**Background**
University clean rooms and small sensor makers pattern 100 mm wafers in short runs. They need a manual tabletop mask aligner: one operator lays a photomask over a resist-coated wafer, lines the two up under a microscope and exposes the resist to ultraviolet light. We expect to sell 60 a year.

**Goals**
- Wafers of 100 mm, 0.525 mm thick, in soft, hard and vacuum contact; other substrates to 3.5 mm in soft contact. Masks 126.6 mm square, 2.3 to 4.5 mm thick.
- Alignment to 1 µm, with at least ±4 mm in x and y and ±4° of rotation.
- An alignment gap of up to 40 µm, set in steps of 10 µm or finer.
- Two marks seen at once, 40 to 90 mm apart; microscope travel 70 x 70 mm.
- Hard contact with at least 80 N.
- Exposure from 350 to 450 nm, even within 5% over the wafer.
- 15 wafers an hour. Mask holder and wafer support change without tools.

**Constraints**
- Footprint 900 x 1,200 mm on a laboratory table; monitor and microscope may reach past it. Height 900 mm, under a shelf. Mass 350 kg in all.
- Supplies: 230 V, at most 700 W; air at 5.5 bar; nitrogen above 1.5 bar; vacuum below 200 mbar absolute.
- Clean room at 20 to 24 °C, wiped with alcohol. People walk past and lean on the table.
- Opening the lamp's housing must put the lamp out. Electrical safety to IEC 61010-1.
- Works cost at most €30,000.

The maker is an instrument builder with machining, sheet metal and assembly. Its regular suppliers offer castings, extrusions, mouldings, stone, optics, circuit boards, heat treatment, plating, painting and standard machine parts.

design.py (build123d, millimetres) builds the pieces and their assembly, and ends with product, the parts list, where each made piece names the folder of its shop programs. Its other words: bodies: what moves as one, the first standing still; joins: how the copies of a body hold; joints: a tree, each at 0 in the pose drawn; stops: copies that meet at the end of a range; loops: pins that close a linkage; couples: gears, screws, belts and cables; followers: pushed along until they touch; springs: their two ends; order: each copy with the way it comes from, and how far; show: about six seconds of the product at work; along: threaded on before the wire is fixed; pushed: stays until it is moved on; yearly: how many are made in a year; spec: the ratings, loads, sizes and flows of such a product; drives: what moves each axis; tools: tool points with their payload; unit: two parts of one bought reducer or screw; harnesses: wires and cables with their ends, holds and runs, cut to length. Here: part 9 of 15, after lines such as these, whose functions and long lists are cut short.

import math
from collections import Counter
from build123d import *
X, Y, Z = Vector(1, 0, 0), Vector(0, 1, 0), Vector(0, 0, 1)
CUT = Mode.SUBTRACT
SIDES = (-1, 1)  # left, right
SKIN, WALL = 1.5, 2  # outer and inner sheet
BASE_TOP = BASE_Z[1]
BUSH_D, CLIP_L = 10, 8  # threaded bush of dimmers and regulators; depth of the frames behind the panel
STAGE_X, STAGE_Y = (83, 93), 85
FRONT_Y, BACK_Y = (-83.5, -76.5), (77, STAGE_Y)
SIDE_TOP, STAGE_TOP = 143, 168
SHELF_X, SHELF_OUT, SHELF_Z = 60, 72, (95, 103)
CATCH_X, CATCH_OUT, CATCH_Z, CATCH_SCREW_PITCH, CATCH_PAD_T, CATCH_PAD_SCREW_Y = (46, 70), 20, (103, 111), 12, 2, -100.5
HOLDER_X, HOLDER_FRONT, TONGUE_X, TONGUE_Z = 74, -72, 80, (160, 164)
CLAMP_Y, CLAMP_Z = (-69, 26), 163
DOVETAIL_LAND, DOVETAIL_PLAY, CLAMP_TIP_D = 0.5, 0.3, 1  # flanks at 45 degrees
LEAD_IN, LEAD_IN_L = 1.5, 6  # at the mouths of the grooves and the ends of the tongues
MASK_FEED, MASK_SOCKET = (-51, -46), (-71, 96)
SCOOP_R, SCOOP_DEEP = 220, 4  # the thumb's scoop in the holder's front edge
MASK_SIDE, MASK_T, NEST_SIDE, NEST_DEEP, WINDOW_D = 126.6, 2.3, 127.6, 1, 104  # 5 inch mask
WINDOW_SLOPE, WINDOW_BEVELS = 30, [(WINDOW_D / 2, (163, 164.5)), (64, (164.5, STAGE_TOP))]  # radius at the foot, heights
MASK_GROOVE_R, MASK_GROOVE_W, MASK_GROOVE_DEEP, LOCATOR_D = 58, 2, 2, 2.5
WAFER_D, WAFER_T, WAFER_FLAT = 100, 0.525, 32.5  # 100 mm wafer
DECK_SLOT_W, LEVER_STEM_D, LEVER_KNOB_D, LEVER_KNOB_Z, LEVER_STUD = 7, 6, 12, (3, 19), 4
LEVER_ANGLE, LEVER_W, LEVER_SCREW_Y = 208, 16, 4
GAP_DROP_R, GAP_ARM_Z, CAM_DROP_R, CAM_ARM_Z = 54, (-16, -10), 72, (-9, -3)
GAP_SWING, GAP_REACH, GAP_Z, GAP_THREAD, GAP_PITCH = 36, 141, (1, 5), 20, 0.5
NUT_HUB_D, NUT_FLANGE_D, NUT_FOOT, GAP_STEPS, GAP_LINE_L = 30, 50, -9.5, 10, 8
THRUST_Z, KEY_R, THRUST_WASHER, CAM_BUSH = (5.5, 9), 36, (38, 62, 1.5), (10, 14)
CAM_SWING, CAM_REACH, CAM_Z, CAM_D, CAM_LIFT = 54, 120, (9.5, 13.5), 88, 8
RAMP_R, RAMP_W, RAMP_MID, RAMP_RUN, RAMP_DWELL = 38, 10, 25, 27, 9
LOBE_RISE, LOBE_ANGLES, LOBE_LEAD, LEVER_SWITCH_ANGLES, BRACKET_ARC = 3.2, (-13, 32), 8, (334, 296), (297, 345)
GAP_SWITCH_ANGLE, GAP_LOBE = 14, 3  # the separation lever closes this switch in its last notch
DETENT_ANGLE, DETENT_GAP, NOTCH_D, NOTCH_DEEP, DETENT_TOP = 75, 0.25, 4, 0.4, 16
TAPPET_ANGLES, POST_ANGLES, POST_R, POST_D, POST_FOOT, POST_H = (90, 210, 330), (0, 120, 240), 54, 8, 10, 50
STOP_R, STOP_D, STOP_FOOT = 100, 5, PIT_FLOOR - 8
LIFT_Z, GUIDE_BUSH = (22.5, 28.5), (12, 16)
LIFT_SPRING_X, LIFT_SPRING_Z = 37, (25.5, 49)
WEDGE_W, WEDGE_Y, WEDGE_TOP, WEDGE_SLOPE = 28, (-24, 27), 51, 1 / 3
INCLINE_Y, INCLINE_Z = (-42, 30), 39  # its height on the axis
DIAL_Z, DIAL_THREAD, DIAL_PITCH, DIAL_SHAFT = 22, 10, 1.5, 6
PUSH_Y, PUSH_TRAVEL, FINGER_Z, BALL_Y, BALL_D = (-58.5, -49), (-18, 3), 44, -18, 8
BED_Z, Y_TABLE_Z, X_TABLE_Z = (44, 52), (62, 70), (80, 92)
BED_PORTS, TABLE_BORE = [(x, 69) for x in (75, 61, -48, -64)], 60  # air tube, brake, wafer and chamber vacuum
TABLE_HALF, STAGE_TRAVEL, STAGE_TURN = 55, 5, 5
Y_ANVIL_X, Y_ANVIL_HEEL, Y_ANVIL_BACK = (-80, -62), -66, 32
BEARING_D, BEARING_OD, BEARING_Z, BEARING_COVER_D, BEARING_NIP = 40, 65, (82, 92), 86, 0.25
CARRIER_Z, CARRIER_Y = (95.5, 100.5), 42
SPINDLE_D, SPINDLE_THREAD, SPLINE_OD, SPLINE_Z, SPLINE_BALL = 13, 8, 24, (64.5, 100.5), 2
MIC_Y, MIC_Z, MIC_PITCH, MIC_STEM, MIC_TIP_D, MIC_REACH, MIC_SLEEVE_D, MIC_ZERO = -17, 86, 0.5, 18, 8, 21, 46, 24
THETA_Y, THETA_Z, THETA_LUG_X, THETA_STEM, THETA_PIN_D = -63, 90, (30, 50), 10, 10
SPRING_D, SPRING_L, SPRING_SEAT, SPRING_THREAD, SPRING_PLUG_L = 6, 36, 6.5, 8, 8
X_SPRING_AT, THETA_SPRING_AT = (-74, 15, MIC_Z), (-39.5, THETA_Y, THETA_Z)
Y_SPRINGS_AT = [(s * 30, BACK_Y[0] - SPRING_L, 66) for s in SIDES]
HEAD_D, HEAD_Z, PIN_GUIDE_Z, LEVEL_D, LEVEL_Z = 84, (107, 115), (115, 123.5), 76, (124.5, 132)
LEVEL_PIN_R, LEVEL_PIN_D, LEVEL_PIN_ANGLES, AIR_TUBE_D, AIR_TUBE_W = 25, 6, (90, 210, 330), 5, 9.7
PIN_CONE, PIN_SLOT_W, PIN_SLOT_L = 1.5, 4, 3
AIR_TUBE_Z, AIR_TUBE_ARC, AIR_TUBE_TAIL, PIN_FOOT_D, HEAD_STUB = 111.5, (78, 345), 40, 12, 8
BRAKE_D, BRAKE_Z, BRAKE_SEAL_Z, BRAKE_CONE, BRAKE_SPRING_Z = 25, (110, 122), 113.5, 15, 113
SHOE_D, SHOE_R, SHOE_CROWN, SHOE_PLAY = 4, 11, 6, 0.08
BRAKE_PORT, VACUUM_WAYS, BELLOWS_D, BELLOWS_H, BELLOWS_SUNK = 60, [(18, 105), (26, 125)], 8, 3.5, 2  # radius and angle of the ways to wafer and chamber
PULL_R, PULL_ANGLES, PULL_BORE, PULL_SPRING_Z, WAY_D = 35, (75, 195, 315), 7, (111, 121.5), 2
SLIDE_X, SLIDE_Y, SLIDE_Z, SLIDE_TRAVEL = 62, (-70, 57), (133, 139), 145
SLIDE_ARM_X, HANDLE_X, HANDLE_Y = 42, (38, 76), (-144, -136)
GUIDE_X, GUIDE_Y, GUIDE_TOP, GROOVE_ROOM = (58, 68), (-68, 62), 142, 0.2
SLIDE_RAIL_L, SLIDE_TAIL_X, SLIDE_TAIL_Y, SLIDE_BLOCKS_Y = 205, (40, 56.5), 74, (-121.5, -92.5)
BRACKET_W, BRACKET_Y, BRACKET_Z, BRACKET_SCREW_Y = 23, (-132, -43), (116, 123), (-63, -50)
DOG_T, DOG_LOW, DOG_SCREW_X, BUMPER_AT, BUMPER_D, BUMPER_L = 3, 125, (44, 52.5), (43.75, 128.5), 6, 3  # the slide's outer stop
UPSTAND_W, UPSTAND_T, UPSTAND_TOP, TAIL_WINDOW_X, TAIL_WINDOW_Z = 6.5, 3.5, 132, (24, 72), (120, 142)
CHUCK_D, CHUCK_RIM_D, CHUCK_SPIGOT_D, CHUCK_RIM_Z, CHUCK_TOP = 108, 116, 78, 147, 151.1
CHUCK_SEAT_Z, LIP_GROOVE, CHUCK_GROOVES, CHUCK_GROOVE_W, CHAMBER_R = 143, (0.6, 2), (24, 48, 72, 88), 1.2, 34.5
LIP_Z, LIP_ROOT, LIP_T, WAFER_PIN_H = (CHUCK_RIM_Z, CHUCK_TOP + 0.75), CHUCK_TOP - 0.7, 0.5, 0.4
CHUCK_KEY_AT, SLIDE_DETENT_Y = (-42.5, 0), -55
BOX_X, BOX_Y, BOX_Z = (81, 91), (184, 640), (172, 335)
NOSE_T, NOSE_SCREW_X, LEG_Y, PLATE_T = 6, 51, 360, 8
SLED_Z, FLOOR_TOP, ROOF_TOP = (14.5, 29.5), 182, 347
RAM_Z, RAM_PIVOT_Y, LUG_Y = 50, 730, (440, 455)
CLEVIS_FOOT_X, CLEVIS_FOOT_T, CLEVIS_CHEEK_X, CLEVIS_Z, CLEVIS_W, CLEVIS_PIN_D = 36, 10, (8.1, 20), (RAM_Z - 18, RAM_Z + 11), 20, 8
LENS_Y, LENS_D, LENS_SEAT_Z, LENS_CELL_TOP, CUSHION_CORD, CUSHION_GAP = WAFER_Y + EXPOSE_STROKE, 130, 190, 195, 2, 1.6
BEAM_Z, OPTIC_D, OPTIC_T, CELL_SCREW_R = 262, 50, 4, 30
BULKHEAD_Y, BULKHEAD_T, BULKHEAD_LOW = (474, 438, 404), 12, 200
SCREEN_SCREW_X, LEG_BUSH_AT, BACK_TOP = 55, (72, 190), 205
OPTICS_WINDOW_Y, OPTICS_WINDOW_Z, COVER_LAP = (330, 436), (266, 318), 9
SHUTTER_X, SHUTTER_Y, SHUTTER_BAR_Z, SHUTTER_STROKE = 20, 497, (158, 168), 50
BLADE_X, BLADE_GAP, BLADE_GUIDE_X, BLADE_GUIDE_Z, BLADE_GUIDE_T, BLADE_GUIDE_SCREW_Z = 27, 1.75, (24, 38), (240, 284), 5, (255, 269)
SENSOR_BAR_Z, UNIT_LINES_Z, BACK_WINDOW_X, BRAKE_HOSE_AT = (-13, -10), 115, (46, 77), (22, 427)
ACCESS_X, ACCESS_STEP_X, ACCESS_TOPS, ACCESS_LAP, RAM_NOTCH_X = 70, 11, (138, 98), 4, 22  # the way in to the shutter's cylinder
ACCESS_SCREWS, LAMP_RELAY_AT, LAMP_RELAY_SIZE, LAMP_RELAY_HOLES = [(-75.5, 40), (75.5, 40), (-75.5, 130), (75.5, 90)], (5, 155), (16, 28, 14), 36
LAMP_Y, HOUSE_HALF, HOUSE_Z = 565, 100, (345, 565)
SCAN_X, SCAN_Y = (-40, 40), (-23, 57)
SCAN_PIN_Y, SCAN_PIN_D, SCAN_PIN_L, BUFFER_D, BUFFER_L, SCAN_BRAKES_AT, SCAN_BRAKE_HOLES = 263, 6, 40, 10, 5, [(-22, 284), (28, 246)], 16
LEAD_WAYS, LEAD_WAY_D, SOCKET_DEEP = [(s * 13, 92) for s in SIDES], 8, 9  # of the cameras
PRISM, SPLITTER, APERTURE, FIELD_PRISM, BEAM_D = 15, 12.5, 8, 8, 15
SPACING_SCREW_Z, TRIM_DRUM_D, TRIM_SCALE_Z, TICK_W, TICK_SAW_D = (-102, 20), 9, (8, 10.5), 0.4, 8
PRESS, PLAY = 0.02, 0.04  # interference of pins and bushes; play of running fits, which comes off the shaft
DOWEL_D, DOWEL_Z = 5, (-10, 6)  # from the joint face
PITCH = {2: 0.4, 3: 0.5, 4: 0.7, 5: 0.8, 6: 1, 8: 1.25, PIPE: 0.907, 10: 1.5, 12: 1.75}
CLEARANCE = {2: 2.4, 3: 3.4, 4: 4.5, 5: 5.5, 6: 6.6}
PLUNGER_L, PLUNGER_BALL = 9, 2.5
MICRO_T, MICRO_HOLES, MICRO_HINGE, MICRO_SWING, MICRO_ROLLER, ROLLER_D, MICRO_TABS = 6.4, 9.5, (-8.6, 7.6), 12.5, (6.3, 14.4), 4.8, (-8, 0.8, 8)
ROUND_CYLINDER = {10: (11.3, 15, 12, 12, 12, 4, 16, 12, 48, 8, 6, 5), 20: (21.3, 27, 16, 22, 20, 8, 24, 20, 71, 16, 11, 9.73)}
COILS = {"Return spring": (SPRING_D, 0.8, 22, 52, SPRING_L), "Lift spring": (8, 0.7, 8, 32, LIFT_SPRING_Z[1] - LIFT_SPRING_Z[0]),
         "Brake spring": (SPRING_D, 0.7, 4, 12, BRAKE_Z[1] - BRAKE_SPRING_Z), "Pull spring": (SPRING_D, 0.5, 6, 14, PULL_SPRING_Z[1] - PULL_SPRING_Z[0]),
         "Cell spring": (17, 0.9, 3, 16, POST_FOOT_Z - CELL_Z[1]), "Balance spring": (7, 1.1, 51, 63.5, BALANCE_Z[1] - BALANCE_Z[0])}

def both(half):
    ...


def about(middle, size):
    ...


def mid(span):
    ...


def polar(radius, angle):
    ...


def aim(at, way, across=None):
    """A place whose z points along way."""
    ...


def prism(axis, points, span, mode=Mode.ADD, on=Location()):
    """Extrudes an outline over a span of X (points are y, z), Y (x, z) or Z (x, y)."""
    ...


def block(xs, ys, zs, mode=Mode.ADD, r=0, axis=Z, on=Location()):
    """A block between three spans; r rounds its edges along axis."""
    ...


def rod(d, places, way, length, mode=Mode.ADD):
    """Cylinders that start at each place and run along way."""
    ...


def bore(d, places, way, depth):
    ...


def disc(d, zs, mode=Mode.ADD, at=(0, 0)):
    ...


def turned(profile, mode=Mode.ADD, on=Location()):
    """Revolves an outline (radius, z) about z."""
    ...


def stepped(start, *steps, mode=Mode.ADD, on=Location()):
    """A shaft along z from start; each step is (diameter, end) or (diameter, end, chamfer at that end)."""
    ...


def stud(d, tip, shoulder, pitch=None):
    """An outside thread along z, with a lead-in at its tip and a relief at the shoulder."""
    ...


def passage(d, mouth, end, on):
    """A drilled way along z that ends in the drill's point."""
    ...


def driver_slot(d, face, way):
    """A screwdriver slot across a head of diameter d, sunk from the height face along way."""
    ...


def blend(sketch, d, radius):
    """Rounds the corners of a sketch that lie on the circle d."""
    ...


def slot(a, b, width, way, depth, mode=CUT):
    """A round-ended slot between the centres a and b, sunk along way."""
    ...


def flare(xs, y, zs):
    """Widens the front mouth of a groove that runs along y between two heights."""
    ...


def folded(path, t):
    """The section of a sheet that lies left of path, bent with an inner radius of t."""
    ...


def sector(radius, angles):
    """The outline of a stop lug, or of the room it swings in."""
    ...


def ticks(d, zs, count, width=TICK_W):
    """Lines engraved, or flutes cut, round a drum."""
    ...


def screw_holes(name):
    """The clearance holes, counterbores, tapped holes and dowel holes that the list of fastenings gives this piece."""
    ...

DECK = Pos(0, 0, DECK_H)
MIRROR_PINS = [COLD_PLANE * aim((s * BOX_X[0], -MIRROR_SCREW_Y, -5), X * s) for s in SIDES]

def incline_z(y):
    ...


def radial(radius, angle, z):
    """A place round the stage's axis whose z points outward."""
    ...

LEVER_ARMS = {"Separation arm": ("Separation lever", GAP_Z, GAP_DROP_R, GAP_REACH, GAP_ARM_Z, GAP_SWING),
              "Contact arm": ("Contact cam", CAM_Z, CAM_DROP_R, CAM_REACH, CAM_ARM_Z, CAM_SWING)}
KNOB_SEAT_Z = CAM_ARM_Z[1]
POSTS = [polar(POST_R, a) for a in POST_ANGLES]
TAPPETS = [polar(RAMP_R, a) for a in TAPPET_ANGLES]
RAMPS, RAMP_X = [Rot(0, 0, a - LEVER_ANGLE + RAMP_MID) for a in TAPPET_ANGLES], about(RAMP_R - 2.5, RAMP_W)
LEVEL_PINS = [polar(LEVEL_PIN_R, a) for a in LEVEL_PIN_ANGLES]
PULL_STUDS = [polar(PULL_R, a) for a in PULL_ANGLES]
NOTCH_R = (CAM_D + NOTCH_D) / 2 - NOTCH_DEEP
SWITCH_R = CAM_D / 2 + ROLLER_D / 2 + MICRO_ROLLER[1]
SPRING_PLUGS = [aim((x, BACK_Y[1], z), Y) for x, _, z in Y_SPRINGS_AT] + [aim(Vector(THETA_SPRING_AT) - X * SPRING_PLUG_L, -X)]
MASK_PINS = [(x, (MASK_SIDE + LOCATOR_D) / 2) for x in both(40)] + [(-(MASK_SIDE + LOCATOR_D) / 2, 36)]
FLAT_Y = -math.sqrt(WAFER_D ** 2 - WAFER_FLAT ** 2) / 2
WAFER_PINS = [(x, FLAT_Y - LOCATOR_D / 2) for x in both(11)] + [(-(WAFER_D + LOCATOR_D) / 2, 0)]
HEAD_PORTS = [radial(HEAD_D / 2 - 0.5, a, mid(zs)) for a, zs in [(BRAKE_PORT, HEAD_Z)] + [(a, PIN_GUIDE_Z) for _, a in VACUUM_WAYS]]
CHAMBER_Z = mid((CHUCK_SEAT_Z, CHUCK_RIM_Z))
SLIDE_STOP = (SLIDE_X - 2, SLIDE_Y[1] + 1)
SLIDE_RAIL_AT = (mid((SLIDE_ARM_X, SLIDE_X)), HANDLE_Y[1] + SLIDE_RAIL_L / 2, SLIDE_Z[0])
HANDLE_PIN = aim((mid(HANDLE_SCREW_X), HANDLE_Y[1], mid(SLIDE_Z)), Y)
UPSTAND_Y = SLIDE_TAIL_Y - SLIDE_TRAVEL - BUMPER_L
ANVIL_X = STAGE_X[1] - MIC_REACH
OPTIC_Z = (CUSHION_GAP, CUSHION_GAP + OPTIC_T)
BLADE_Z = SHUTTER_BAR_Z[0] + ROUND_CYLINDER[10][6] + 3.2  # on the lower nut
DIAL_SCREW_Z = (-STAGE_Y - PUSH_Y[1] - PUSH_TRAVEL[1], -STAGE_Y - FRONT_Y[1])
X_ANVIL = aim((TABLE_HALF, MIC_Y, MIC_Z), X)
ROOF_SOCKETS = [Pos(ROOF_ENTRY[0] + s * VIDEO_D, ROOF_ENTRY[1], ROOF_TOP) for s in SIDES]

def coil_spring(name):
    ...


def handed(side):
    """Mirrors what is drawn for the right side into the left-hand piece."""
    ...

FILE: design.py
def make_shelf():
    with BuildPart() as shelf:
        front = -STAGE_Y - SHELF_OUT
        prism(Z, [(-SHELF_X, -STAGE_Y), (-SHELF_X, front, 5), (SHELF_X, front, 5), (SHELF_X, -STAGE_Y)], SHELF_Z)
        block(both(SHELF_X), (front, -STAGE_Y - 14), (mid(SHELF_Z), SHELF_Z[1]), CUT)
        screw_holes("Shelf")
    return shelf.part


def make_slide_catch():  # a fixed block under the slide's arm; the detent in the left guide holds the slide
    with BuildPart() as catch:
        block(CATCH_X, (-STAGE_Y - CATCH_OUT, -STAGE_Y), CATCH_Z, r=1.5)
        screw_holes("Slide catch")
    return catch.part


def make_catch_pad():
    with BuildPart() as pad:
        block(CATCH_X, (-STAGE_Y - CATCH_OUT, -STAGE_Y - 0.5), (CATCH_Z[1], CATCH_Z[1] + CATCH_PAD_T), r=1.5)
        screw_holes("Catch pad")
    return pad.part


def make_clamp_screw():
    """Its cone bears on the holder's flank, and presses it down as hard as sideways."""
    tip, root = TONGUE_Z[0] + DOVETAIL_LAND + CLAMP_TIP_D / 2 - CLAMP_Z, 5 / 2 - 0.7 * PITCH[5]
    with BuildPart() as screw:
        stepped(15, (19, 34, 1))
        stud(5, 2, 15)
        turned([(0, tip), (CLAMP_TIP_D / 2, tip), (root, tip + root - CLAMP_TIP_D / 2), (root, 2), (0, 2)])
    return screw.part


def holder_plan(x):
    flank = [(x, HOLDER_FRONT), (x, BACK_Y[0] - LEAD_IN_L), (x - LEAD_IN, BACK_Y[0])]
    return flank + [(-u, v) for u, v in flank[::-1]]


def make_mask_holder():
    ys, under, r, run = (HOLDER_FRONT, BACK_Y[0]), TONGUE_Z[0], WINDOW_D / 2, 1 / math.tan(math.radians(WINDOW_SLOPE))
    feed, (g0, g1) = Vector(*MASK_FEED), about(MASK_GROOVE_R, MASK_GROOVE_W)
    with BuildPart() as holder:
        prism(Z, holder_plan(TONGUE_X - 0.1), (under, STAGE_TOP))
        for s in SIDES:  # the dovetail follows the lead-in
            for angle in (0, math.degrees(math.atan2(LEAD_IN, LEAD_IN_L))):
                prism(Y, [(s, -1), (s, 9), (-9 * s, 9)], (ys[0] - ys[1], 2 * LEAD_IN_L), CUT, Pos(s * (TONGUE_X - 0.1), ys[1] - LEAD_IN_L, under + DOVETAIL_LAND) * Rot(0, 0, s * angle))
        prism(Z, holder_plan(HOLDER_X - 0.2), (under, STAGE_TOP))
        block(both(NEST_SIDE / 2), both(NEST_SIDE / 2), (under, under + NEST_DEEP), CUT)  # nest for a 5 inch mask
        bore(7, [(*at, under) for at in MASK_PINS + [(a * NEST_SIDE / 2, b * NEST_SIDE / 2) for a in SIDES for b in SIDES]], Z, NEST_DEEP)
        bore(LOCATOR_D - PRESS, [(*at, under) for at in MASK_PINS], Z, 5)
        turned([(0, under), (r, under), *[p for foot, (z0, z1) in WINDOW_BEVELS for p in ((foot, z0), (foot + run * (z1 - z0), z1))], (0, STAGE_TOP)], CUT)
        turned([(g0, under), (g1, under), (g1, under + MASK_GROOVE_DEEP), (g0, under + MASK_GROOVE_DEEP)], CUT)  # vacuum groove
        slot(feed + Z * under, feed.normalized() * (MASK_GROOVE_R + 0.5) + Z * under, MASK_GROOVE_W, Z, MASK_GROOVE_DEEP)
        disc(1.5, TONGUE_Z, CUT, MASK_FEED)
        passage(3, HOLDER_FRONT, MASK_FEED[1] + 1, aim((MASK_FEED[0], 0, TONGUE_Z[1]), Y))
        screw_holes("Mask holder")
    return holder.part


def make_holder_bar():
    with BuildPart() as bar:
        block(both(HOLDER_X - 0.2), (-STAGE_Y, HOLDER_FRONT), (TONGUE_Z[0], STAGE_TOP))
        bore(CLEARANCE[3], [(MASK_FEED[0], HOLDER_FRONT, TONGUE_Z[1])], -Y, STAGE_Y + HOLDER_FRONT)
        turned([(0, 0), (SCOOP_R, 0), (SCOOP_R - SCOOP_DEEP - 1, -SCOOP_DEEP - 1), (0, -SCOOP_DEEP - 1)], CUT, Pos(0, SCOOP_DEEP - SCOOP_R - STAGE_Y, STAGE_TOP))
        screw_holes("Holder bar")
    return bar.part


# ======== Lift: gap screw, face cam and wedge in series

def make_gap_nut():
    with BuildPart() as nut:
        stepped(NUT_FOOT, (NUT_HUB_D - PLAY, BASE_TOP), (NUT_FLANGE_D, GAP_Z[0]), (NUT_HUB_D + 2 * PRESS, GAP_Z[1], 0.3))
        disc(GAP_THREAD, (NUT_FOOT, GAP_Z[1]), CUT)
    return nut.part


def make_guide_post():
    """Its foot is pressed in; the rest is ground smaller, to run in a stock bush."""
    with BuildPart() as post:
        stepped(0, (POST_D, POST_FOOT), (POST_D - PLAY, POST_H, 0.5))
        chamfer(post.edges().sort_by(Axis.Z)[0], 0.5)
    return post.part


def lever(hub_d, reach, zs):
    with BuildSketch(Plane.XY.offset(zs[0])) as sketch:
        Circle(hub_d / 2)
        with Locations((reach / 2, 0)):
            SlotCenterToCenter(reach, LEVER_W)
        blend(sketch, hub_d, 7)
    extrude(sketch.sketch, zs[1] - zs[0])


def notches(swings, zs):
    """Notches in a lever's rim, which meet the detent when it has swung so far."""
    bore(NOTCH_D, [(*polar(NOTCH_R, DETENT_ANGLE - LEVER_ANGLE + swing), zs[0]) for swing in swings], Z, zs[1] - zs[0])


def lobe(angles, zs, tail):
    """The crest that presses a microswitch, with its ramp; it falls again within the angle tail."""
    r, (first, last) = CAM_D / 2, angles
    with BuildSketch(Plane.XY.offset(zs[0]).rotated((0, 0, -LEVER_ANGLE))) as plan:
        with BuildLine():
            crest = CenterArc((0, 0), r + LOBE_RISE, first, last - first)
            Polyline(crest @ 1, polar(r - 0.5, last + tail), (0, 0), polar(r - 0.5, first - LOBE_LEAD), crest @ 0)
        make_face()
    extrude(plan.sketch, zs[1] - zs[0])


def make_separation_lever():
    first, crest = DETENT_ANGLE - LEVER_ANGLE, GAP_SWITCH_ANGLE + GAP_SWING
    with BuildPart() as arm:
        prism(Z, sector(CAM_D, (crest - LEVER_ANGLE, first + GAP_SWING + 5)), GAP_Z)
        disc(CAM_D, GAP_Z, Mode.INTERSECT)
        lever(NUT_FLANGE_D, GAP_DROP_R, GAP_Z)
        lobe((crest, crest + GAP_LOBE), GAP_Z, GAP_LOBE)
        notches([GAP_SWING * k / GAP_STEPS for k in range(GAP_STEPS + 1)], GAP_Z)  # 5 micrometres apart
        disc(NUT_HUB_D, GAP_Z, CUT)
        screw_holes("Separation lever")
    return arm.part


def make_gap_spindle():
    floor = CAM_Z[0] - THRUST_WASHER[2]
    with BuildPart() as spindle:
        disc(CAM_D, THRUST_Z)
        disc(THRUST_WASHER[1] + 0.2, (floor, THRUST_Z[1]), CUT)
        stepped(floor, (CAM_BUSH[0] - PLAY, CAM_Z[1] + 1, 0.5))
        stud(GAP_THREAD, NUT_FOOT + 1.5, THRUST_Z[0], GAP_PITCH)
        disc(STOP_D + 0.1, THRUST_Z, CUT, (KEY_R, 0))
    return spindle.part


def make_contact_cam():
    foot, top, run = CAM_Z[1], CAM_Z[1] + CAM_LIFT, RAMP_RUN / 2
    with BuildPart() as cam:
        for ramp in RAMPS:  # each ramp ends in a flat
            prism(X, [(-run, foot), (run + RAMP_DWELL, foot), (run + RAMP_DWELL, top), (run, top)], RAMP_X, on=ramp)
        disc(CAM_D, CAM_Z)
        disc(CAM_D, (CAM_Z[0], top), Mode.INTERSECT)
        lever(CAM_D, CAM_DROP_R, CAM_Z)
        lobe(LOBE_ANGLES, CAM_Z, LOBE_LEAD)  # for both microswitches
        notches((0, CAM_SWING), (CAM_Z[0], top))
        disc(CAM_BUSH[1], CAM_Z, CUT)
        screw_holes("Contact cam")
    return cam.part


def lever_arm(name):
    """It hangs under its lever, passes below the stage's wall, and carries the knob up through the deck."""
    _, (underside, _), root, reach, zs, _ = LEVER_ARMS[name]
    with BuildPart() as arm:
        slot((root, 0, zs[0]), (reach, 0, zs[0]), LEVER_W, Z, zs[1] - zs[0], Mode.ADD)
        disc(LEVER_W, (zs[0], underside), at=(root, 0))
        disc(LEVER_W, (zs[0], KNOB_SEAT_Z), at=(reach, 0))
        disc(LEVER_STUD, (zs[0], KNOB_SEAT_Z), CUT, (reach, 0))
        screw_holes(name)
    return arm.part


def make_separation_arm():
    return lever_arm("Separation arm")


def make_contact_arm():
    return lever_arm("Contact arm")


def make_lever_knob():
    with BuildPart() as knob:
        stud(LEVER_STUD, CAM_ARM_Z[0], KNOB_SEAT_Z)
        stepped(KNOB_SEAT_Z, (LEVER_STEM_D, LEVER_KNOB_Z[0]), (LEVER_KNOB_D, LEVER_KNOB_Z[1], 1))
    return knob.part


def make_detent_block():
    near = CAM_D / 2 + DETENT_GAP
    with BuildPart() as holder:
        block((near, near + PLUNGER_L), both(13), (BASE_TOP, DETENT_TOP), r=1)
        bore(4, [(near, 0, mid(zs)) for zs in (GAP_Z, CAM_Z)], X, PLUNGER_L)
        screw_holes("Detent block")
    return holder.part


def make_switch_bracket():
    first, last = BRACKET_ARC
    with BuildPart() as bracket:
        with BuildSketch(Plane.XY.offset(BASE_TOP)):
            SlotArc(Edge.make_circle(SWITCH_R, start_angle=first, end_angle=last), 13)
        extrude(amount=mid(CAM_Z) - MICRO_T / 2 - BASE_TOP)
        screw_holes("Switch bracket")
    return bracket.part


def make_lift_plate():
    y0, y1 = INCLINE_Y
    with BuildPart() as plate:
        with BuildSketch(Plane.XY.offset(LIFT_Z[0])) as star:
            Circle(CAM_D / 2)
            with PolarLocations(POST_R / 2, len(POSTS)):
                SlotCenterToCenter(POST_R, GUIDE_BUSH[0] + 8)
            blend(star, CAM_D, 7)
        extrude(amount=LIFT_Z[1] - LIFT_Z[0])
        prism(X, [(y0 + 4, LIFT_Z[0]), (y1, LIFT_Z[0]), (y1, incline_z(y1)), (y1 - 12, incline_z(y1)), (y0 + 4, incline_z(y0 + 4) + 4)], both(WEDGE_W / 2 + 4))
        prism(X, [(y0 - 3, incline_z(y0 - 3)), (y1, incline_z(y1)), (y1, 60), (y0 - 3, 60)], both(WEDGE_W / 2), CUT)
        block(both(BALL_D / 2 + 0.5), (y0 - 3, BALL_Y + 10), (FINGER_Z - CAM_LIFT - BALL_D / 2 - 0.5, 60), CUT, 3.5)
        bore(COILS["Lift spring"][0] + 0.5, [(x, 0, LIFT_SPRING_Z[0]) for x in both(LIFT_SPRING_X)], Z, 6)
        bore(GUIDE_BUSH[0], [(*at, LIFT_Z[0]) for at in POSTS], Z, 6)
        bore(5, [(*at, LIFT_Z[0]) for at in TAPPETS], Z, 6)
    return plate.part


def make_lift_spring():
    return coil_spring("Lift spring")


def make_tappet():
    with BuildPart() as tappet:
        stepped(CAM_Z[1] + 4, (8, LIFT_Z[0]), (5 + PRESS, LIFT_Z[1] - 0.5, 0.3))
        with Locations((0, 0, CAM_Z[1] + 4)):
            Sphere(4)
    return tappet.part


def make_wedge():
    with BuildPart() as wedge:
        prism(X, [*[(y, incline_z(y)) for y in WEDGE_Y], *[(y, WEDGE_TOP) for y in WEDGE_Y[::-1]]], both(WEDGE_W / 2 - PLAY))
        disc(BALL_D, (0, WEDGE_TOP), CUT, (0, BALL_Y))  # the finger's ball pushes and pulls in this keyhole
        block(both(2.75), (WEDGE_Y[0], BALL_Y), (0, WEDGE_TOP), CUT)
    return wedge.part


def make_push_nut():
    with BuildPart() as nut:
        block(both(9), PUSH_Y, (BASE_TOP + 0.05, FINGER_Z + 4.5))
        bore(DIAL_THREAD, [(0, PUSH_Y[0], DIAL_Z)], Y, 10)
        bore(4, [(0, PUSH_Y[0], FINGER_Z)], Y, 10)
    return nut.part


def make_push_finger():
    with BuildPart() as finger:
        Sphere(BALL_D / 2 - PLAY)
        disc(5, (0, BALL_Y - PUSH_Y[1]))
        stud(4, BALL_Y - PUSH_Y[0], BALL_Y - PUSH_Y[1])
    return finger.part


def make_dial_screw():
    with BuildPart() as screw:
        stepped(DIAL_SCREW_Z[0], (DIAL_THREAD, DIAL_SCREW_Z[1], 1), (DIAL_SHAFT, 26, 0.5))
        chamfer(screw.edges().sort_by(Axis.Z)[0], 1)
    return screw.part


def make_dial_body():
    with BuildPart() as body:
        stepped(DIAL_SCREW_Z[1], (BUSH_D, 0), (40, 2.5), (46, 12, 3))
        block((20, 27), both(2), (3, 9), on=Rot(0, 0, 20))  # brake lever
        block(both(4), (18.5, 23), (9.5, 12), CUT)  # window of the turns counter
        disc(DIAL_SHAFT + 0.05, (DIAL_SCREW_Z[1], 12), CUT)
    return body.part


def make_dial_knob():
    with BuildPart() as knob:
        stepped(12.05, (36, 30, 3))
        ticks(36, (12, 16), 50)
        disc(DIAL_SHAFT, (12, 27), CUT)
        bore(3, [(0, 0, 20)], -Y, 18)
    return knob.part


def make_dial_cap():
    with BuildPart() as cap:
        stepped(30, (24, 37, 1.5))
    return cap.part


# ======== Tables

def make_y_table():
    with BuildPart() as table:
        block((-80, 62), both(TABLE_HALF), Y_TABLE_Z, r=2)
        disc(TABLE_BORE, Y_TABLE_Z, CUT)
        bore(SPRING_SEAT, Y_SPRINGS_AT, Y, SPRING_L)
        screw_holes("Y table")
    return table.part


def make_y_anvil():
    """Its face at 45 degrees turns the left micrometer's push into y, one to one."""
    reach = -ANVIL_X - MIC_TIP_D / 2 + MIC_Y + MIC_TIP_D / math.sqrt(2)  # x + y on that face
    (x0, x1), heel = Y_ANVIL_X, reach - Y_ANVIL_HEEL
    with BuildPart() as anvil:
        prism(Z, [(x0, reach - x0), (Y_ANVIL_HEEL, heel, 5.5), (x1, heel), (x1, Y_ANVIL_BACK), (x0, Y_ANVIL_BACK)], (Y_TABLE_Z[1], X_TABLE_Z[1]))
        bore(SPRING_SEAT, [X_SPRING_AT], X, SPRING_L)
        screw_holes("Y anvil")
    return anvil.part


def make_x_table():
    (x0, x1), (y0, y1) = THETA_LUG_X, about(THETA_Y, 16)
    flank = [(x0, y1, 3.5), (x0, y0), (x1, y0), (x1, y1, 3.5), (TABLE_HALF, y1, 1), (TABLE_HALF, TABLE_HALF, 2)]
    with BuildPart() as table:
        prism(Z, flank + [(-x, *rest) for x, *rest in flank[::-1]], X_TABLE_Z)
        for s in SIDES:  # lugs for the rotation's spring and micrometer
            block(sorted((s * x0, s * x1)), (y0, y1), (X_TABLE_Z[1], THETA_Z + 8))
        stepped(X_TABLE_Z[0], (BEARING_OD - 8, BEARING_Z[0]), (BEARING_OD, BEARING_Z[1]), mode=CUT)
        disc(BEARING_COVER_D + 1, (BEARING_Z[1] - BEARING_NIP, BEARING_Z[1]), CUT)  # the cover bears on the split ring alone
        bore(SPRING_SEAT, [X_SPRING_AT], X, SPRING_L)
        stepped(x0 - x1, (SPRING_THREAD - 1, -SPRING_PLUG_L - 2), (SPRING_THREAD, 0), (12, 3), mode=CUT, on=SPRING_PLUGS[2])
        stepped(x0, (THETA_STEM, x1), (13, TABLE_HALF), mode=CUT, on=aim((0, THETA_Y, THETA_Z), X))
        stepped(-14, (6 - PITCH[6], -11), (6, 0), mode=CUT, on=X_ANVIL)
        screw_holes("X table")
    return table.part


def make_x_anvil():
    with BuildPart() as anvil:
        stepped(0, (16, ANVIL_X - TABLE_HALF, 0.5))
        stud(6, -9, 0)
    return anvil.part


def make_return_spring():
    return coil_spring("Return spring")


def make_spring_plug():
    """Its long nose keeps the spring from buckling."""
    with BuildPart() as plug:
        stepped(0, (11, 3, 0.5))
        stud(SPRING_THREAD, -SPRING_PLUG_L, 0, 1)
        disc(4, (-SPRING_PLUG_L - 24, 0))
        chamfer(plug.edges().sort_by(Axis.Z)[0], 0.8)
        driver_slot(11, 3, -1)
    return plug.part


def make_micrometer_sleeve():
    with BuildPart() as sleeve:
        stepped(-10, (MIC_STEM, 0), (MIC_SLEEVE_D, 35))
        disc(MIC_TIP_D, (-10, 35), CUT)
        with BuildSketch(Plane((0.3 - MIC_SLEEVE_D / 2, 0, MIC_ZERO), Z, -X)):  # index line with a tick for each millimetre
            Rectangle(2 * STAGE_TRAVEL + 6, TICK_W)
            with GridLocations(1, 1, 2 * STAGE_TRAVEL + 1, 1):
                Rectangle(TICK_W, 4)
        extrude(amount=1, mode=CUT)
    return sleeve.part


def make_micrometer_thimble():
    with BuildPart() as thimble:
        turned([(23.2, 24), (24, 24), (25, 36), (25, 52), (26, 52), (26, 63), (24, 65), (12, 65), (12, 77), (11, 78), (0, 78), (0, 40), (23.2, 40)])
        ticks(49, (24, 33), 50)
        disc(MIC_TIP_D, (MIC_TIP_D / 2 - MIC_REACH, 40))
        with Locations((0, 0, MIC_TIP_D / 2 - MIC_REACH)):
            Sphere(MIC_TIP_D / 2)
    return thimble.part


def make_theta_sleeve():
    with BuildPart() as sleeve:
        stepped(-20, (THETA_STEM, 0), (12, 70))
        disc(6, (-20, 70), CUT)
    return sleeve.part


def make_theta_thimble():
    with BuildPart() as thimble:
        stepped(57, (17, 70), (19, 85, 1))
        ticks(17, (57, 62), 25)
        disc(12.4, (57, 75.5), CUT)
        disc(6, (THETA_PIN_D / 2 - THETA_LUG_X[1], 76))
    return thimble.part


def make_bearing_cover():
    with BuildPart() as cover:
        zs = (BEARING_Z[1], BEARING_Z[1] + 3)
        disc(BEARING_COVER_D, zs)
        disc(BEARING_OD - 8, zs, CUT)
        screw_holes("Bearing cover")
    return cover.part


def make_carrier():
    with BuildPart() as carrier:
        flank = [(GUIDE_X[1], CARRIER_Y, 4), (GUIDE_X[1], -CARRIER_Y, 4), (8, -CARRIER_Y, 7), (8, THETA_Y - 7, 6)]
        prism(Z, flank + [(-x, y, r) for x, y, r in flank[::-1]], CARRIER_Z)
        disc(BEARING_D + 9, (BEARING_Z[1], CARRIER_Z[0]))
        stepped(BEARING_Z[1], (BEARING_D, CARRIER_Z[1] - 2.5), (BEARING_D + 5.5, CARRIER_Z[1]), mode=CUT)
        disc(6, CARRIER_Z, CUT, (0, THETA_Y))
        screw_holes("Carrier")
    return carrier.part


def make_rotor_sleeve():
    with BuildPart() as sleeve:
        stepped(BEARING_Z[0] + 0.5, (BEARING_D, CARRIER_Z[1] - 2.5), (BEARING_D + 5, CARRIER_Z[1]))
        stud(BEARING_D, BEARING_Z[0] - 8, BEARING_Z[0] + 0.5, 1)
        disc(BEARING_D - 4, (Y_TABLE_Z[0], BEARING_Z[0]))
        stepped(Y_TABLE_Z[0], (SPLINE_OD - 4, SPLINE_Z[0]), (SPLINE_OD + PLAY, SPLINE_Z[1]), mode=CUT)
    return sleeve.part


def make_rotor_nut():
    zs = (BEARING_Z[0] - 6, BEARING_Z[0])
    with BuildPart() as nut:
        disc(BEARING_D + 10, zs)
        disc(BEARING_D, zs, CUT)
        bore(4, [(*polar(BEARING_D / 2 + 5, a), zs[0]) for a in range(0, 360, 90)], Z, 2.5)  # for a pin spanner
    return nut.part


def make_theta_pin():
    with BuildPart() as pin:
        stepped(THETA_Z - 6, (THETA_PIN_D, CARRIER_Z[0]), (6 + PRESS, CARRIER_Z[1], 0.3))
        bore(SPRING_SEAT, [(THETA_SPRING_AT[0], 0, THETA_Z)], X, SPRING_L)
    return pin.part


# ======== Levelling head, chuck and transport slide

def make_lift_spindle():
    top = HEAD_Z[0]
    with BuildPart() as spindle:
        stepped(WEDGE_TOP + 5, (10, WEDGE_TOP + 6), (SPINDLE_D, top, 0.3))
        with Locations((0, 0, WEDGE_TOP + 5)):
            Sphere(5)
        bore(SPLINE_BALL, [(x, 0, WEDGE_TOP) for x in both(SPINDLE_D / 2)], Z, top - WEDGE_TOP)
        stepped(top - HEAD_STUB - 6, (SPINDLE_THREAD - 1, top - HEAD_STUB - 2), (SPINDLE_THREAD, top), mode=CUT)
    return spindle.part


def make_spline_nut():
    with BuildPart() as nut:
        disc(SPLINE_OD, SPLINE_Z)
        disc(SPINDLE_D + PLAY, SPLINE_Z, CUT)
        for x in both(SPINDLE_D / 2):
            disc(SPLINE_BALL - PLAY, SPLINE_Z, at=(x, 0))
    return nut.part


def air_tube_path():
    start, end = AIR_TUBE_ARC
    with BuildLine():
        arc = CenterArc((0, 0), LEVEL_PIN_R, start, end - start)
        tail = Line(arc @ 1, arc @ 1 + (arc % 1) * AIR_TUBE_TAIL)
    return arc, tail

def make_head_body():
    (z0, z1), (arc, tail) = HEAD_Z, air_tube_path()
    with BuildPart() as body:
        disc(HEAD_D, HEAD_Z)
        stud(SPINDLE_THREAD, z0 - HEAD_STUB, z0, 1)
        turned([(0, BRAKE_Z[0]), (BRAKE_D / 2, BRAKE_Z[0]), (BRAKE_D / 2, z1 - 0.6), (BRAKE_D / 2 + 0.3, z1), (0, z1)], CUT)
        bore(PULL_BORE, [(*at, z0) for at in PULL_STUDS], Z, z1 - z0)
        with BuildSketch(Plane.XY.offset(AIR_TUBE_Z - AIR_TUBE_D / 2)):
            SlotArc(arc, AIR_TUBE_W + 0.3)
            SlotCenterPoint(tail @ 0.5, tail @ 1, AIR_TUBE_D + 0.1)
            with Locations(*LEVEL_PINS):
                Circle(PIN_FOOT_D / 2 + 0.5)
        extrude(amount=z1 - z0, mode=CUT)
        stepped((BRAKE_D - HEAD_D) / 2, (2.5, -4), (3, 0), (6.5, 1), mode=CUT, on=HEAD_PORTS[0])
        screw_holes("Head body")
    return body.part


def air_cushion(inset):
    """The flat tube with its spout, so far inside its outer face."""
    (arc, tail), r = air_tube_path(), AIR_TUBE_D / 2 - inset
    with BuildPart() as cushion:
        with BuildSketch():
            SlotArc(arc, AIR_TUBE_W - 2 * inset)
        extrude(amount=r, both=True)
        fillet(cushion.edges().group_by(Axis.Z)[0] + cushion.edges().group_by(Axis.Z)[-1], r - 0.2)
        rod(2 * r - 0.2, [tail @ 0], tail % 0, AIR_TUBE_TAIL + inset)
    return cushion.part


def make_air_tube():
    """At 2 bar it lifts each pin with 12 N, of which plate, chuck and springs take 4."""
    with BuildPart() as tube:
        add(air_cushion(0))
        add(air_cushion(1), mode=CUT)
    return tube.part


def make_pin_guide():
    z0, z1 = PIN_GUIDE_Z
    with BuildPart() as plate:
        disc(HEAD_D, PIN_GUIDE_Z)
        disc(BRAKE_D + 0.5, (z0, BRAKE_Z[1]), CUT)
        bore(LEVEL_PIN_D, [(*at, z0) for at in LEVEL_PINS], Z, z1 - z0)
        for angle in LEVEL_PIN_ANGLES:
            stepped(0, (SHOE_D, HEAD_D), mode=CUT, on=radial(0, angle, mid(PIN_GUIDE_Z)))
        for (radius, angle), port in zip(VACUUM_WAYS, HEAD_PORTS[1:]):
            stepped(radius - HEAD_D / 2 - 1.5, (2.5, -4), (3, 0), (6.5, 1), mode=CUT, on=port)
            stepped(mid(PIN_GUIDE_Z), (WAY_D, z1 - BELLOWS_SUNK), (BELLOWS_D, z1), mode=CUT, on=Pos(*polar(radius, angle), 0))
        for at in PULL_STUDS:
            stepped(z0, (PULL_BORE, PULL_SPRING_Z[1]), (CLEARANCE[4], z1), mode=CUT, on=Pos(*at))
        disc(WAY_D, PIN_GUIDE_Z, CUT)  # vents the room over the piston
        screw_holes("Pin guide")
    return plate.part


def make_brake_piston():
    """Air lifts it, and its cone presses the three shoes on the levelling pins with 220 N each; they hold 150 N."""
    r, z, slope, (g0, g1) = BRAKE_D / 2 - 0.025, mid(PIN_GUIDE_Z), math.tan(math.radians(BRAKE_CONE)), about(BRAKE_SEAL_Z, 1.4)
    waist = SHOE_R - SHOE_PLAY + SHOE_CROWN * (1 - math.hypot(1, slope))
    with BuildPart() as piston:
        turned([(0, BRAKE_Z[0]), (r - 3, BRAKE_Z[0]), (r - 3, g0 - 1), (r, g0 - 1), (r, g0), (r - 0.8, g0), (r - 0.8, g1), (r, g1), (r, z - 3.5),
                (waist + 3 * slope, z - 3), (waist - 1.5 * slope, z + 1.5), (0, z + 1.5)])
        disc(SPRING_SEAT, (BRAKE_SPRING_Z, BRAKE_Z[1]), CUT)
    return piston.part


def make_brake_spring():
    return coil_spring("Brake spring")


def make_brake_shoe():
    with BuildPart() as shoe:
        with Locations((0, 0, SHOE_CROWN)):
            Sphere(SHOE_CROWN)
        disc(SHOE_D - PLAY, both(SHOE_CROWN), Mode.INTERSECT)
        disc(SHOE_D - PLAY, (SHOE_CROWN, LEVEL_PIN_R - LEVEL_PIN_D / 2 - SHOE_R))
    return shoe.part


def make_levelling_pin():
    with BuildPart() as pin:
        stepped(AIR_TUBE_Z + AIR_TUBE_D / 2, (PIN_FOOT_D, HEAD_Z[1]), (LEVEL_PIN_D - PLAY, LEVEL_Z[0] + PIN_CONE - (LEVEL_PIN_D - PLAY - PIN_SLOT_W) / 2, PIN_CONE))
    return pin.part


def make_levelling_plate():
    with BuildPart() as plate:
        stepped(LEVEL_Z[0], (LEVEL_D, LEVEL_Z[1], 0.5))
        for angle in LEVEL_PIN_ANGLES:  # each pin's cone bears on both edges of a radial slot, which leaves the plate no play
            slot(*[(*polar(r, angle), LEVEL_Z[0]) for r in about(LEVEL_PIN_R, PIN_SLOT_L)], PIN_SLOT_W, Z, PIN_CONE)
        bore(1.5, [(*polar(*at), LEVEL_Z[0]) for at in VACUUM_WAYS], Z, LEVEL_Z[1] - LEVEL_Z[0])
        bore(3, [(*at, LEVEL_Z[0]) for at in PULL_STUDS], Z, LEVEL_Z[1] - LEVEL_Z[0])
        with BuildSketch(Plane.XY.offset(LEVEL_Z[1])):  # ring grooves feed the chuck however it lies
            for radius, _ in VACUUM_WAYS[::-1]:
                Circle(radius + WAY_D / 2)
                Circle(radius - WAY_D / 2, mode=CUT)
        extrude(amount=-0.8, mode=CUT)
    return plate.part


def make_pull_stud():
    """Its spring keeps the levelling plate on the three pins."""
    head = PULL_SPRING_Z[0] - 2.5
    with BuildPart() as screw:
        stepped(head, (PULL_BORE - 0.5, PULL_SPRING_Z[0]), (4, LEVEL_Z[0]))
        stud(3, LEVEL_Z[0] + 5, LEVEL_Z[0])
        driver_slot(PULL_BORE, head, 1)
    return screw.part


def make_pull_spring():
    return coil_spring("Pull spring")


def slide_guide(side):
    """The slide runs on its ball rail, clear of the groove, which keeps it from being twisted while it is in."""
    (y0, y1), foot, neck = GUIDE_Y, CARRIER_Z[1], BRACKET_Z[1]
    xs, zs = (GUIDE_X[0], SLIDE_X + GROOVE_ROOM), (SLIDE_Z[0] - GROOVE_ROOM, SLIDE_Z[1] + GROOVE_ROOM)
    with BuildPart() as bar:
        prism(X, [(-36, foot), (36, foot), (36, neck, 6.5), (y1, neck), (y1, GUIDE_TOP), (y0, GUIDE_TOP), (y0, neck), (-36, neck, 6.5)], GUIDE_X)
        block(xs, GUIDE_Y, zs, CUT)
        flare(xs, y0, zs)
        disc(2, (neck, GUIDE_TOP), CUT, SLIDE_STOP)
        if side == "Left":
            bore(4, [(SLIDE_X, SLIDE_DETENT_Y, mid(SLIDE_Z))], X, GUIDE_X[1] - SLIDE_X)
        handed(side)
        screw_holes(f"{side} guide")
    return bar.part


def make_left_guide():
    return slide_guide("Left")


def make_right_guide():
    return slide_guide("Right")


def make_transport_slide():
    x, (y0, y1), (t0, t1) = SLIDE_X - 0.05, SLIDE_Y, SLIDE_TAIL_X
    rear = [(x, y1, 1.5), (t1, y1, 2), (t1, SLIDE_TAIL_Y, 1.5), (t0, SLIDE_TAIL_Y, 1.5), (t0, y1, 2), (1 - x, y1), (-x, y1 - LEAD_IN_L)]
    with BuildPart() as slide:
        prism(Z, [(-x, y0, 3), (SLIDE_ARM_X, y0, 6.5), (SLIDE_ARM_X, HANDLE_Y[1]), (x, HANDLE_Y[1]), *rear], SLIDE_Z)
        disc(CHUCK_SPIGOT_D + 14, (SLIDE_Z[1], CHUCK_SEAT_Z))
        disc(CHUCK_SPIGOT_D, (SLIDE_Z[0], CHUCK_SEAT_Z), CUT)
        disc(3 - PRESS, (SLIDE_Z[0], CHUCK_SEAT_Z), CUT, CHUCK_KEY_AT)
        disc(NOTCH_D, SLIDE_Z, CUT, (NOTCH_DEEP - x - NOTCH_D / 2, SLIDE_DETENT_Y))
        passage(3.1, 0, 5, HANDLE_PIN)
        screw_holes("Transport slide")
    return slide.part


def make_slide_bracket():
    (x0, x1), (y0, y1), step = about(SLIDE_RAIL_AT[0], BRACKET_W), BRACKET_Y, GUIDE_Y[0]
    with BuildPart() as bracket:
        prism(Z, [(x0, y0, 2), (x1, y0, 2), (x1, step - 7, 7), (GUIDE_X[1], step - 1, 2), (GUIDE_X[1], y1, 2), (x0, y1, 2)], BRACKET_Z)
        block(about(BUMPER_AT[0], UPSTAND_W), (UPSTAND_Y - UPSTAND_T, UPSTAND_Y), (BRACKET_Z[1], UPSTAND_TOP))
        screw_holes("Slide bracket")
    return bracket.part


def make_slide_dog():
    """It meets the bumper at the end of the pull, and bars the rail's end."""
    return box_plate("Slide dog", SLIDE_TAIL_X, (SLIDE_TAIL_Y, SLIDE_TAIL_Y + DOG_T), (DOG_LOW, SLIDE_Z[1] + 1))


def make_slide_bumper():
    with BuildPart() as bumper:
        stepped(0, (BUMPER_D, BUMPER_L, 0.6))
    return bumper.part


def make_slide_handle():
    with BuildPart() as handle:
        block(HANDLE_X, HANDLE_Y, about(mid(SLIDE_Z) + 1, 12), r=2, axis=Y)
        stepped(HANDLE_Y[0] - HANDLE_Y[1], (3 - PRESS, 0), mode=CUT, on=HANDLE_PIN)
        screw_holes("Slide handle")
    return handle.part


def make_chuck():
    with BuildPart() as chuck:
        stepped(SLIDE_Z[0], (CHUCK_SPIGOT_D - 0.2, CHUCK_SEAT_Z), (CHUCK_RIM_D, CHUCK_RIM_Z),
                (CHUCK_D - 2 * LIP_GROOVE[0], CHUCK_RIM_Z + LIP_GROOVE[1]), (CHUCK_D, CHUCK_TOP))  # for a 100 mm wafer
        chamfer(chuck.edges().group_by(Axis.Z)[0], 0.8)
        with BuildSketch(Plane.XY.offset(CHUCK_TOP)):  # vacuum grooves
            for d in CHUCK_GROOVES[::-1]:
                Circle((d + CHUCK_GROOVE_W) / 2)
                Circle((d - CHUCK_GROOVE_W) / 2, mode=CUT)
            SlotCenterToCenter(CHUCK_GROOVES[-1] - 0.4, CHUCK_GROOVE_W)
        extrude(amount=-0.5, mode=CUT)
        (wafer_r, _), (chamber_r, _) = VACUUM_WAYS
        disc(WAY_D, (SLIDE_Z[0], CHUCK_TOP), CUT, (wafer_r, 0))
        slot((0, chamber_r, SLIDE_Z[0]), (0, CHAMBER_R, SLIDE_Z[0]), WAY_D + 0.5, Z, 1)
        disc(WAY_D, (SLIDE_Z[0], CHAMBER_Z), CUT, (0, CHAMBER_R))
        passage(2.5 - PRESS, CHUCK_RIM_D, CHAMBER_R - 1.5, aim((0, 0, CHAMBER_Z), Y))  # reamed for its plug
        bore(LOCATOR_D - PRESS, [(*at, CHUCK_TOP) for at in WAFER_PINS], -Z, CHUCK_TOP - CHUCK_SEAT_Z)  # through: the pins are pressed down to a gauge shim, whatever their length
        bore(3.2, [(*CHUCK_KEY_AT, CHUCK_SEAT_Z)], Z, 3)
        disc(1, (CHAMBER_Z, CHUCK_TOP), CUT, (0, WAFER_D / 2 + 1))  # between wafer and lip
    return chuck.part


def make_chuck_lip():
    """Silicone of 40 Shore A. The flat flap stands 0.2 over the wafer and lies on the mask with 0.1 N; the room's air seals it."""
    r0, r1, (z, top), (deep, wide) = CHUCK_D / 2, CHUCK_RIM_D / 2, LIP_Z, LIP_GROOVE
    bore_r, wall_r = r0 - deep - 0.6, r0 + 2  # stretched into its groove
    under = LIP_ROOT + (top - LIP_ROOT) * (wall_r - r0) / (r1 - r0) - LIP_T
    with BuildPart() as lip:
        turned([(r0, z + wide), (bore_r, z + wide), (bore_r, z), (wall_r, z), (wall_r, under), (r1, top - LIP_T), (r1, top), (r0, LIP_ROOT)])
    return lip.part


def make_wafer():
    with BuildPart() as wafer:
        disc(WAFER_D, (0, WAFER_T))
        block(both(WAFER_D), (-WAFER_D, FLAT_Y), (0, WAFER_T), CUT)
    return wafer.part


# ======== Exposure unit

def box_plate(name, xs, ys, zs):
    """A plain plate with its screw holes."""
    with BuildPart() as plate:
        block(xs, ys, zs)
        screw_holes(name)
    return plate.part


def make_sled():
    with BuildPart() as sled:
        block(both(BOX_X[0]), (LEG_Y, BOX_Y[1]), SLED_Z)
        disc(24, SLED_Z, CUT, (SHUTTER_X, SHUTTER_Y))  # the shutter's cylinder sinks into it until its rod is free
        screw_holes("Sled")
    return sled.part


def optics_side(side):
    (y0, y1), (z0, z1) = BOX_Y, BOX_Z
    with BuildPart() as plate:
        prism(X, [(y0, z0), (LEG_Y, z0, 6.5), (LEG_Y, SLED_Z[0]), (y1, SLED_Z[0]), (y1, z1), (y0, z1)], BOX_X)
        pin = (DECK.inverse() * MIRROR_PINS[1]).position
        slot(pin, (pin.X, y1, pin.Z), DOWEL_D + 0.1, X, DOWEL_Z[1] + 0.5)  # the cold mirror is drawn out along it
        if side == "Left":
            block(BOX_X, OPTICS_WINDOW_Y, OPTICS_WINDOW_Z, CUT, 8, X)
        handed(side)
        screw_holes(f"Optics {side.lower()}")
    return plate.part


def make_optics_left():
    return optics_side("Left")


def make_optics_right():
    return optics_side("Right")


def make_optics_nose():
    return box_plate("Optics nose", both(BOX_X[1]), (BOX_Y[0] - NOSE_T, BOX_Y[0]), BOX_Z)


def make_optics_floor():
    with BuildPart() as floor:
        block(both(BOX_X[0]), (BOX_Y[0], LEG_Y + 2), (BOX_Z[0], FLOOR_TOP))
        disc(LENS_D - 6, (BOX_Z[0], FLOOR_TOP), CUT, (0, LENS_Y))
        screw_holes("Optics floor")
    return floor.part


def make_optics_roof():
    with BuildPart() as roof:
        block(both(BOX_X[1]), (BOX_Y[0] - NOSE_T, LAMP_Y - HOUSE_HALF - 0.2), (BOX_Z[1], ROOF_TOP))
        slot((0, SCAN_PIN_Y + SCAN_Y[0] + 1, ROOF_TOP), (0, SCAN_PIN_Y + SCAN_Y[1] - 1, ROOF_TOP), BUFFER_D + 2, -Z, 6)  # ends the scan in y
        bore(8, [at.position for at in ROOF_SOCKETS], -Z, ROOF_TOP - BOX_Z[1])
        disc(LEAD_WAY_D, (BOX_Z[1], ROOF_TOP), CUT, BRAKE_HOSE_AT)
        screw_holes("Optics roof")
    return roof.part


def make_optics_leg():
    y = LEG_Y + 2
    with BuildPart() as leg:
        block(both(BOX_X[0]), (y, y + PLATE_T), (SLED_Z[1], BULKHEAD_LOW - SKIN))
        bore(LEAD_WAY_D, [(LEG_BUSH_AT[0], y, LEG_BUSH_AT[1])], Y, PLATE_T)
        screw_holes("Optics leg")
    return leg.part


def access_outline(x, lap, r):
    (left, right), step = (z + lap for z in ACCESS_TOPS), ACCESS_STEP_X + lap
    return [(-x, SLED_Z[1]), (x, SLED_Z[1]), (x, right, r), (step, right, r), (step, left, r), (-x, left, r)]


def make_shutter_cover():
    """With the unit forward it comes off in the open channel, and bares the shutter's cylinder with its reed and hose."""
    ys = (BOX_Y[1], BOX_Y[1] + WALL)
    with BuildPart() as cover:
        prism(Y, access_outline(BOX_X[0], ACCESS_LAP, 3), ys)
        block(both(RAM_NOTCH_X), ys, (0, RAM_Z + 42), CUT, 8, Y)  # passes over the slide's cylinder and lets cooling air in
        screw_holes("Shutter cover")
    return cover.part


def make_lamp_relay():
    wide, long, high = LAMP_RELAY_SIZE
    with BuildPart() as relay:
        block(both(wide / 2), both(LAMP_RELAY_HOLES / 2 + 4), (0, 2), r=3)
        block(both(wide / 2), both(long / 2), (0, high), r=1)
        screw_holes("Lamp relay")
    return relay.part


def make_optics_back():
    ys = (BOX_Y[1] - PLATE_T, BOX_Y[1])
    with BuildPart() as plate:
        block(both(BOX_X[0]), ys, (SLED_Z[1], BACK_TOP))
        prism(Y, access_outline(ACCESS_X, 0, 8), ys, CUT)
        block(BACK_WINDOW_X, ys, about(UNIT_LINES_Z, 22), CUT, 8, Y)
        screw_holes("Optics back")
    return plate.part


def make_ram_lug():
    z = SLED_Z[1]
    flank = [(27, z), (27, z + 10), (11, z + 10, 4.5), (11, RAM_Z + 11, 3)]
    with BuildPart() as lug:
        prism(Y, flank + [(-x, *rest) for x, *rest in flank[::-1]], LUG_Y)
        bore(8, [(0, LUG_Y[0], RAM_Z)], Y, LUG_Y[1] - LUG_Y[0])
        screw_holes("Ram lug")
    return lug.part


def make_ram_clevis():
    (inner, outer), (crotch, top), foot = CLEVIS_CHEEK_X, CLEVIS_Z, BASE_TOP + CLEVIS_FOOT_T
    flank = [(CLEVIS_FOOT_X, BASE_TOP), (CLEVIS_FOOT_X, foot), (outer, foot, 4.5), (outer, top), (inner, top), (inner, crotch, 4.5)]
    with BuildPart() as clevis:
        prism(Y, flank + [(-x, *rest) for x, *rest in flank[::-1]], both(CLEVIS_W / 2))
        bore(CLEVIS_PIN_D, [(-outer, 0, RAM_Z)], X, 2 * outer)
        screw_holes("Ram clevis")
    return clevis.part


def make_shutter_bar():
    with BuildPart() as bar:
        block(both(BOX_X[0]), about(SHUTTER_Y, 26), SHUTTER_BAR_Z)
        disc(ROUND_CYLINDER[10][3], SHUTTER_BAR_Z, CUT, (SHUTTER_X, SHUTTER_Y))
        screw_holes("Shutter bar")
    return bar.part


def make_shutter_blade():
    y = BULKHEAD_Y[0] + BULKHEAD_T + BLADE_GAP - SHUTTER_Y
    with BuildPart() as blade:
        prism(X, folded([(y, BEAM_Z + 22), (y, BLADE_Z), (7, BLADE_Z)], SKIN), both(BLADE_X))
        bore(40, [(0, y, BEAM_Z - SHUTTER_STROKE)], Y, SKIN)
        disc(CLEARANCE[4], (BLADE_Z, BLADE_Z + SKIN), CUT, (SHUTTER_X, 0))
    return blade.part


def make_lens(d, zs, crown, clear=APERTURE):
    """Flat on zs[0], with a flat land on zs[1] round the crown, which is clear across."""
    r = d / 2
    with BuildPart() as lens:
        with BuildSketch(Plane.XZ):
            with BuildLine():
                Polyline((0, zs[1] + crown), (0, zs[0]), (r, zs[0]), (r, zs[1]), (clear / 2, zs[1]))
                TangentArc((0, zs[1] + crown), (clear / 2, zs[1]), tangent=(1, 0))
            make_face()
        revolve(axis=Axis.Z)
    return lens.part


def make_fly_eye():
    with BuildPart() as array:
        disc(OPTIC_D, OPTIC_Z)
        with BuildSketch(Plane.XY.offset(OPTIC_Z[0])):
            with GridLocations(7, 7, 4, 4):
                Rectangle(6.8, 6.8)
        extrude(amount=-0.5, taper=80)
    return array.part
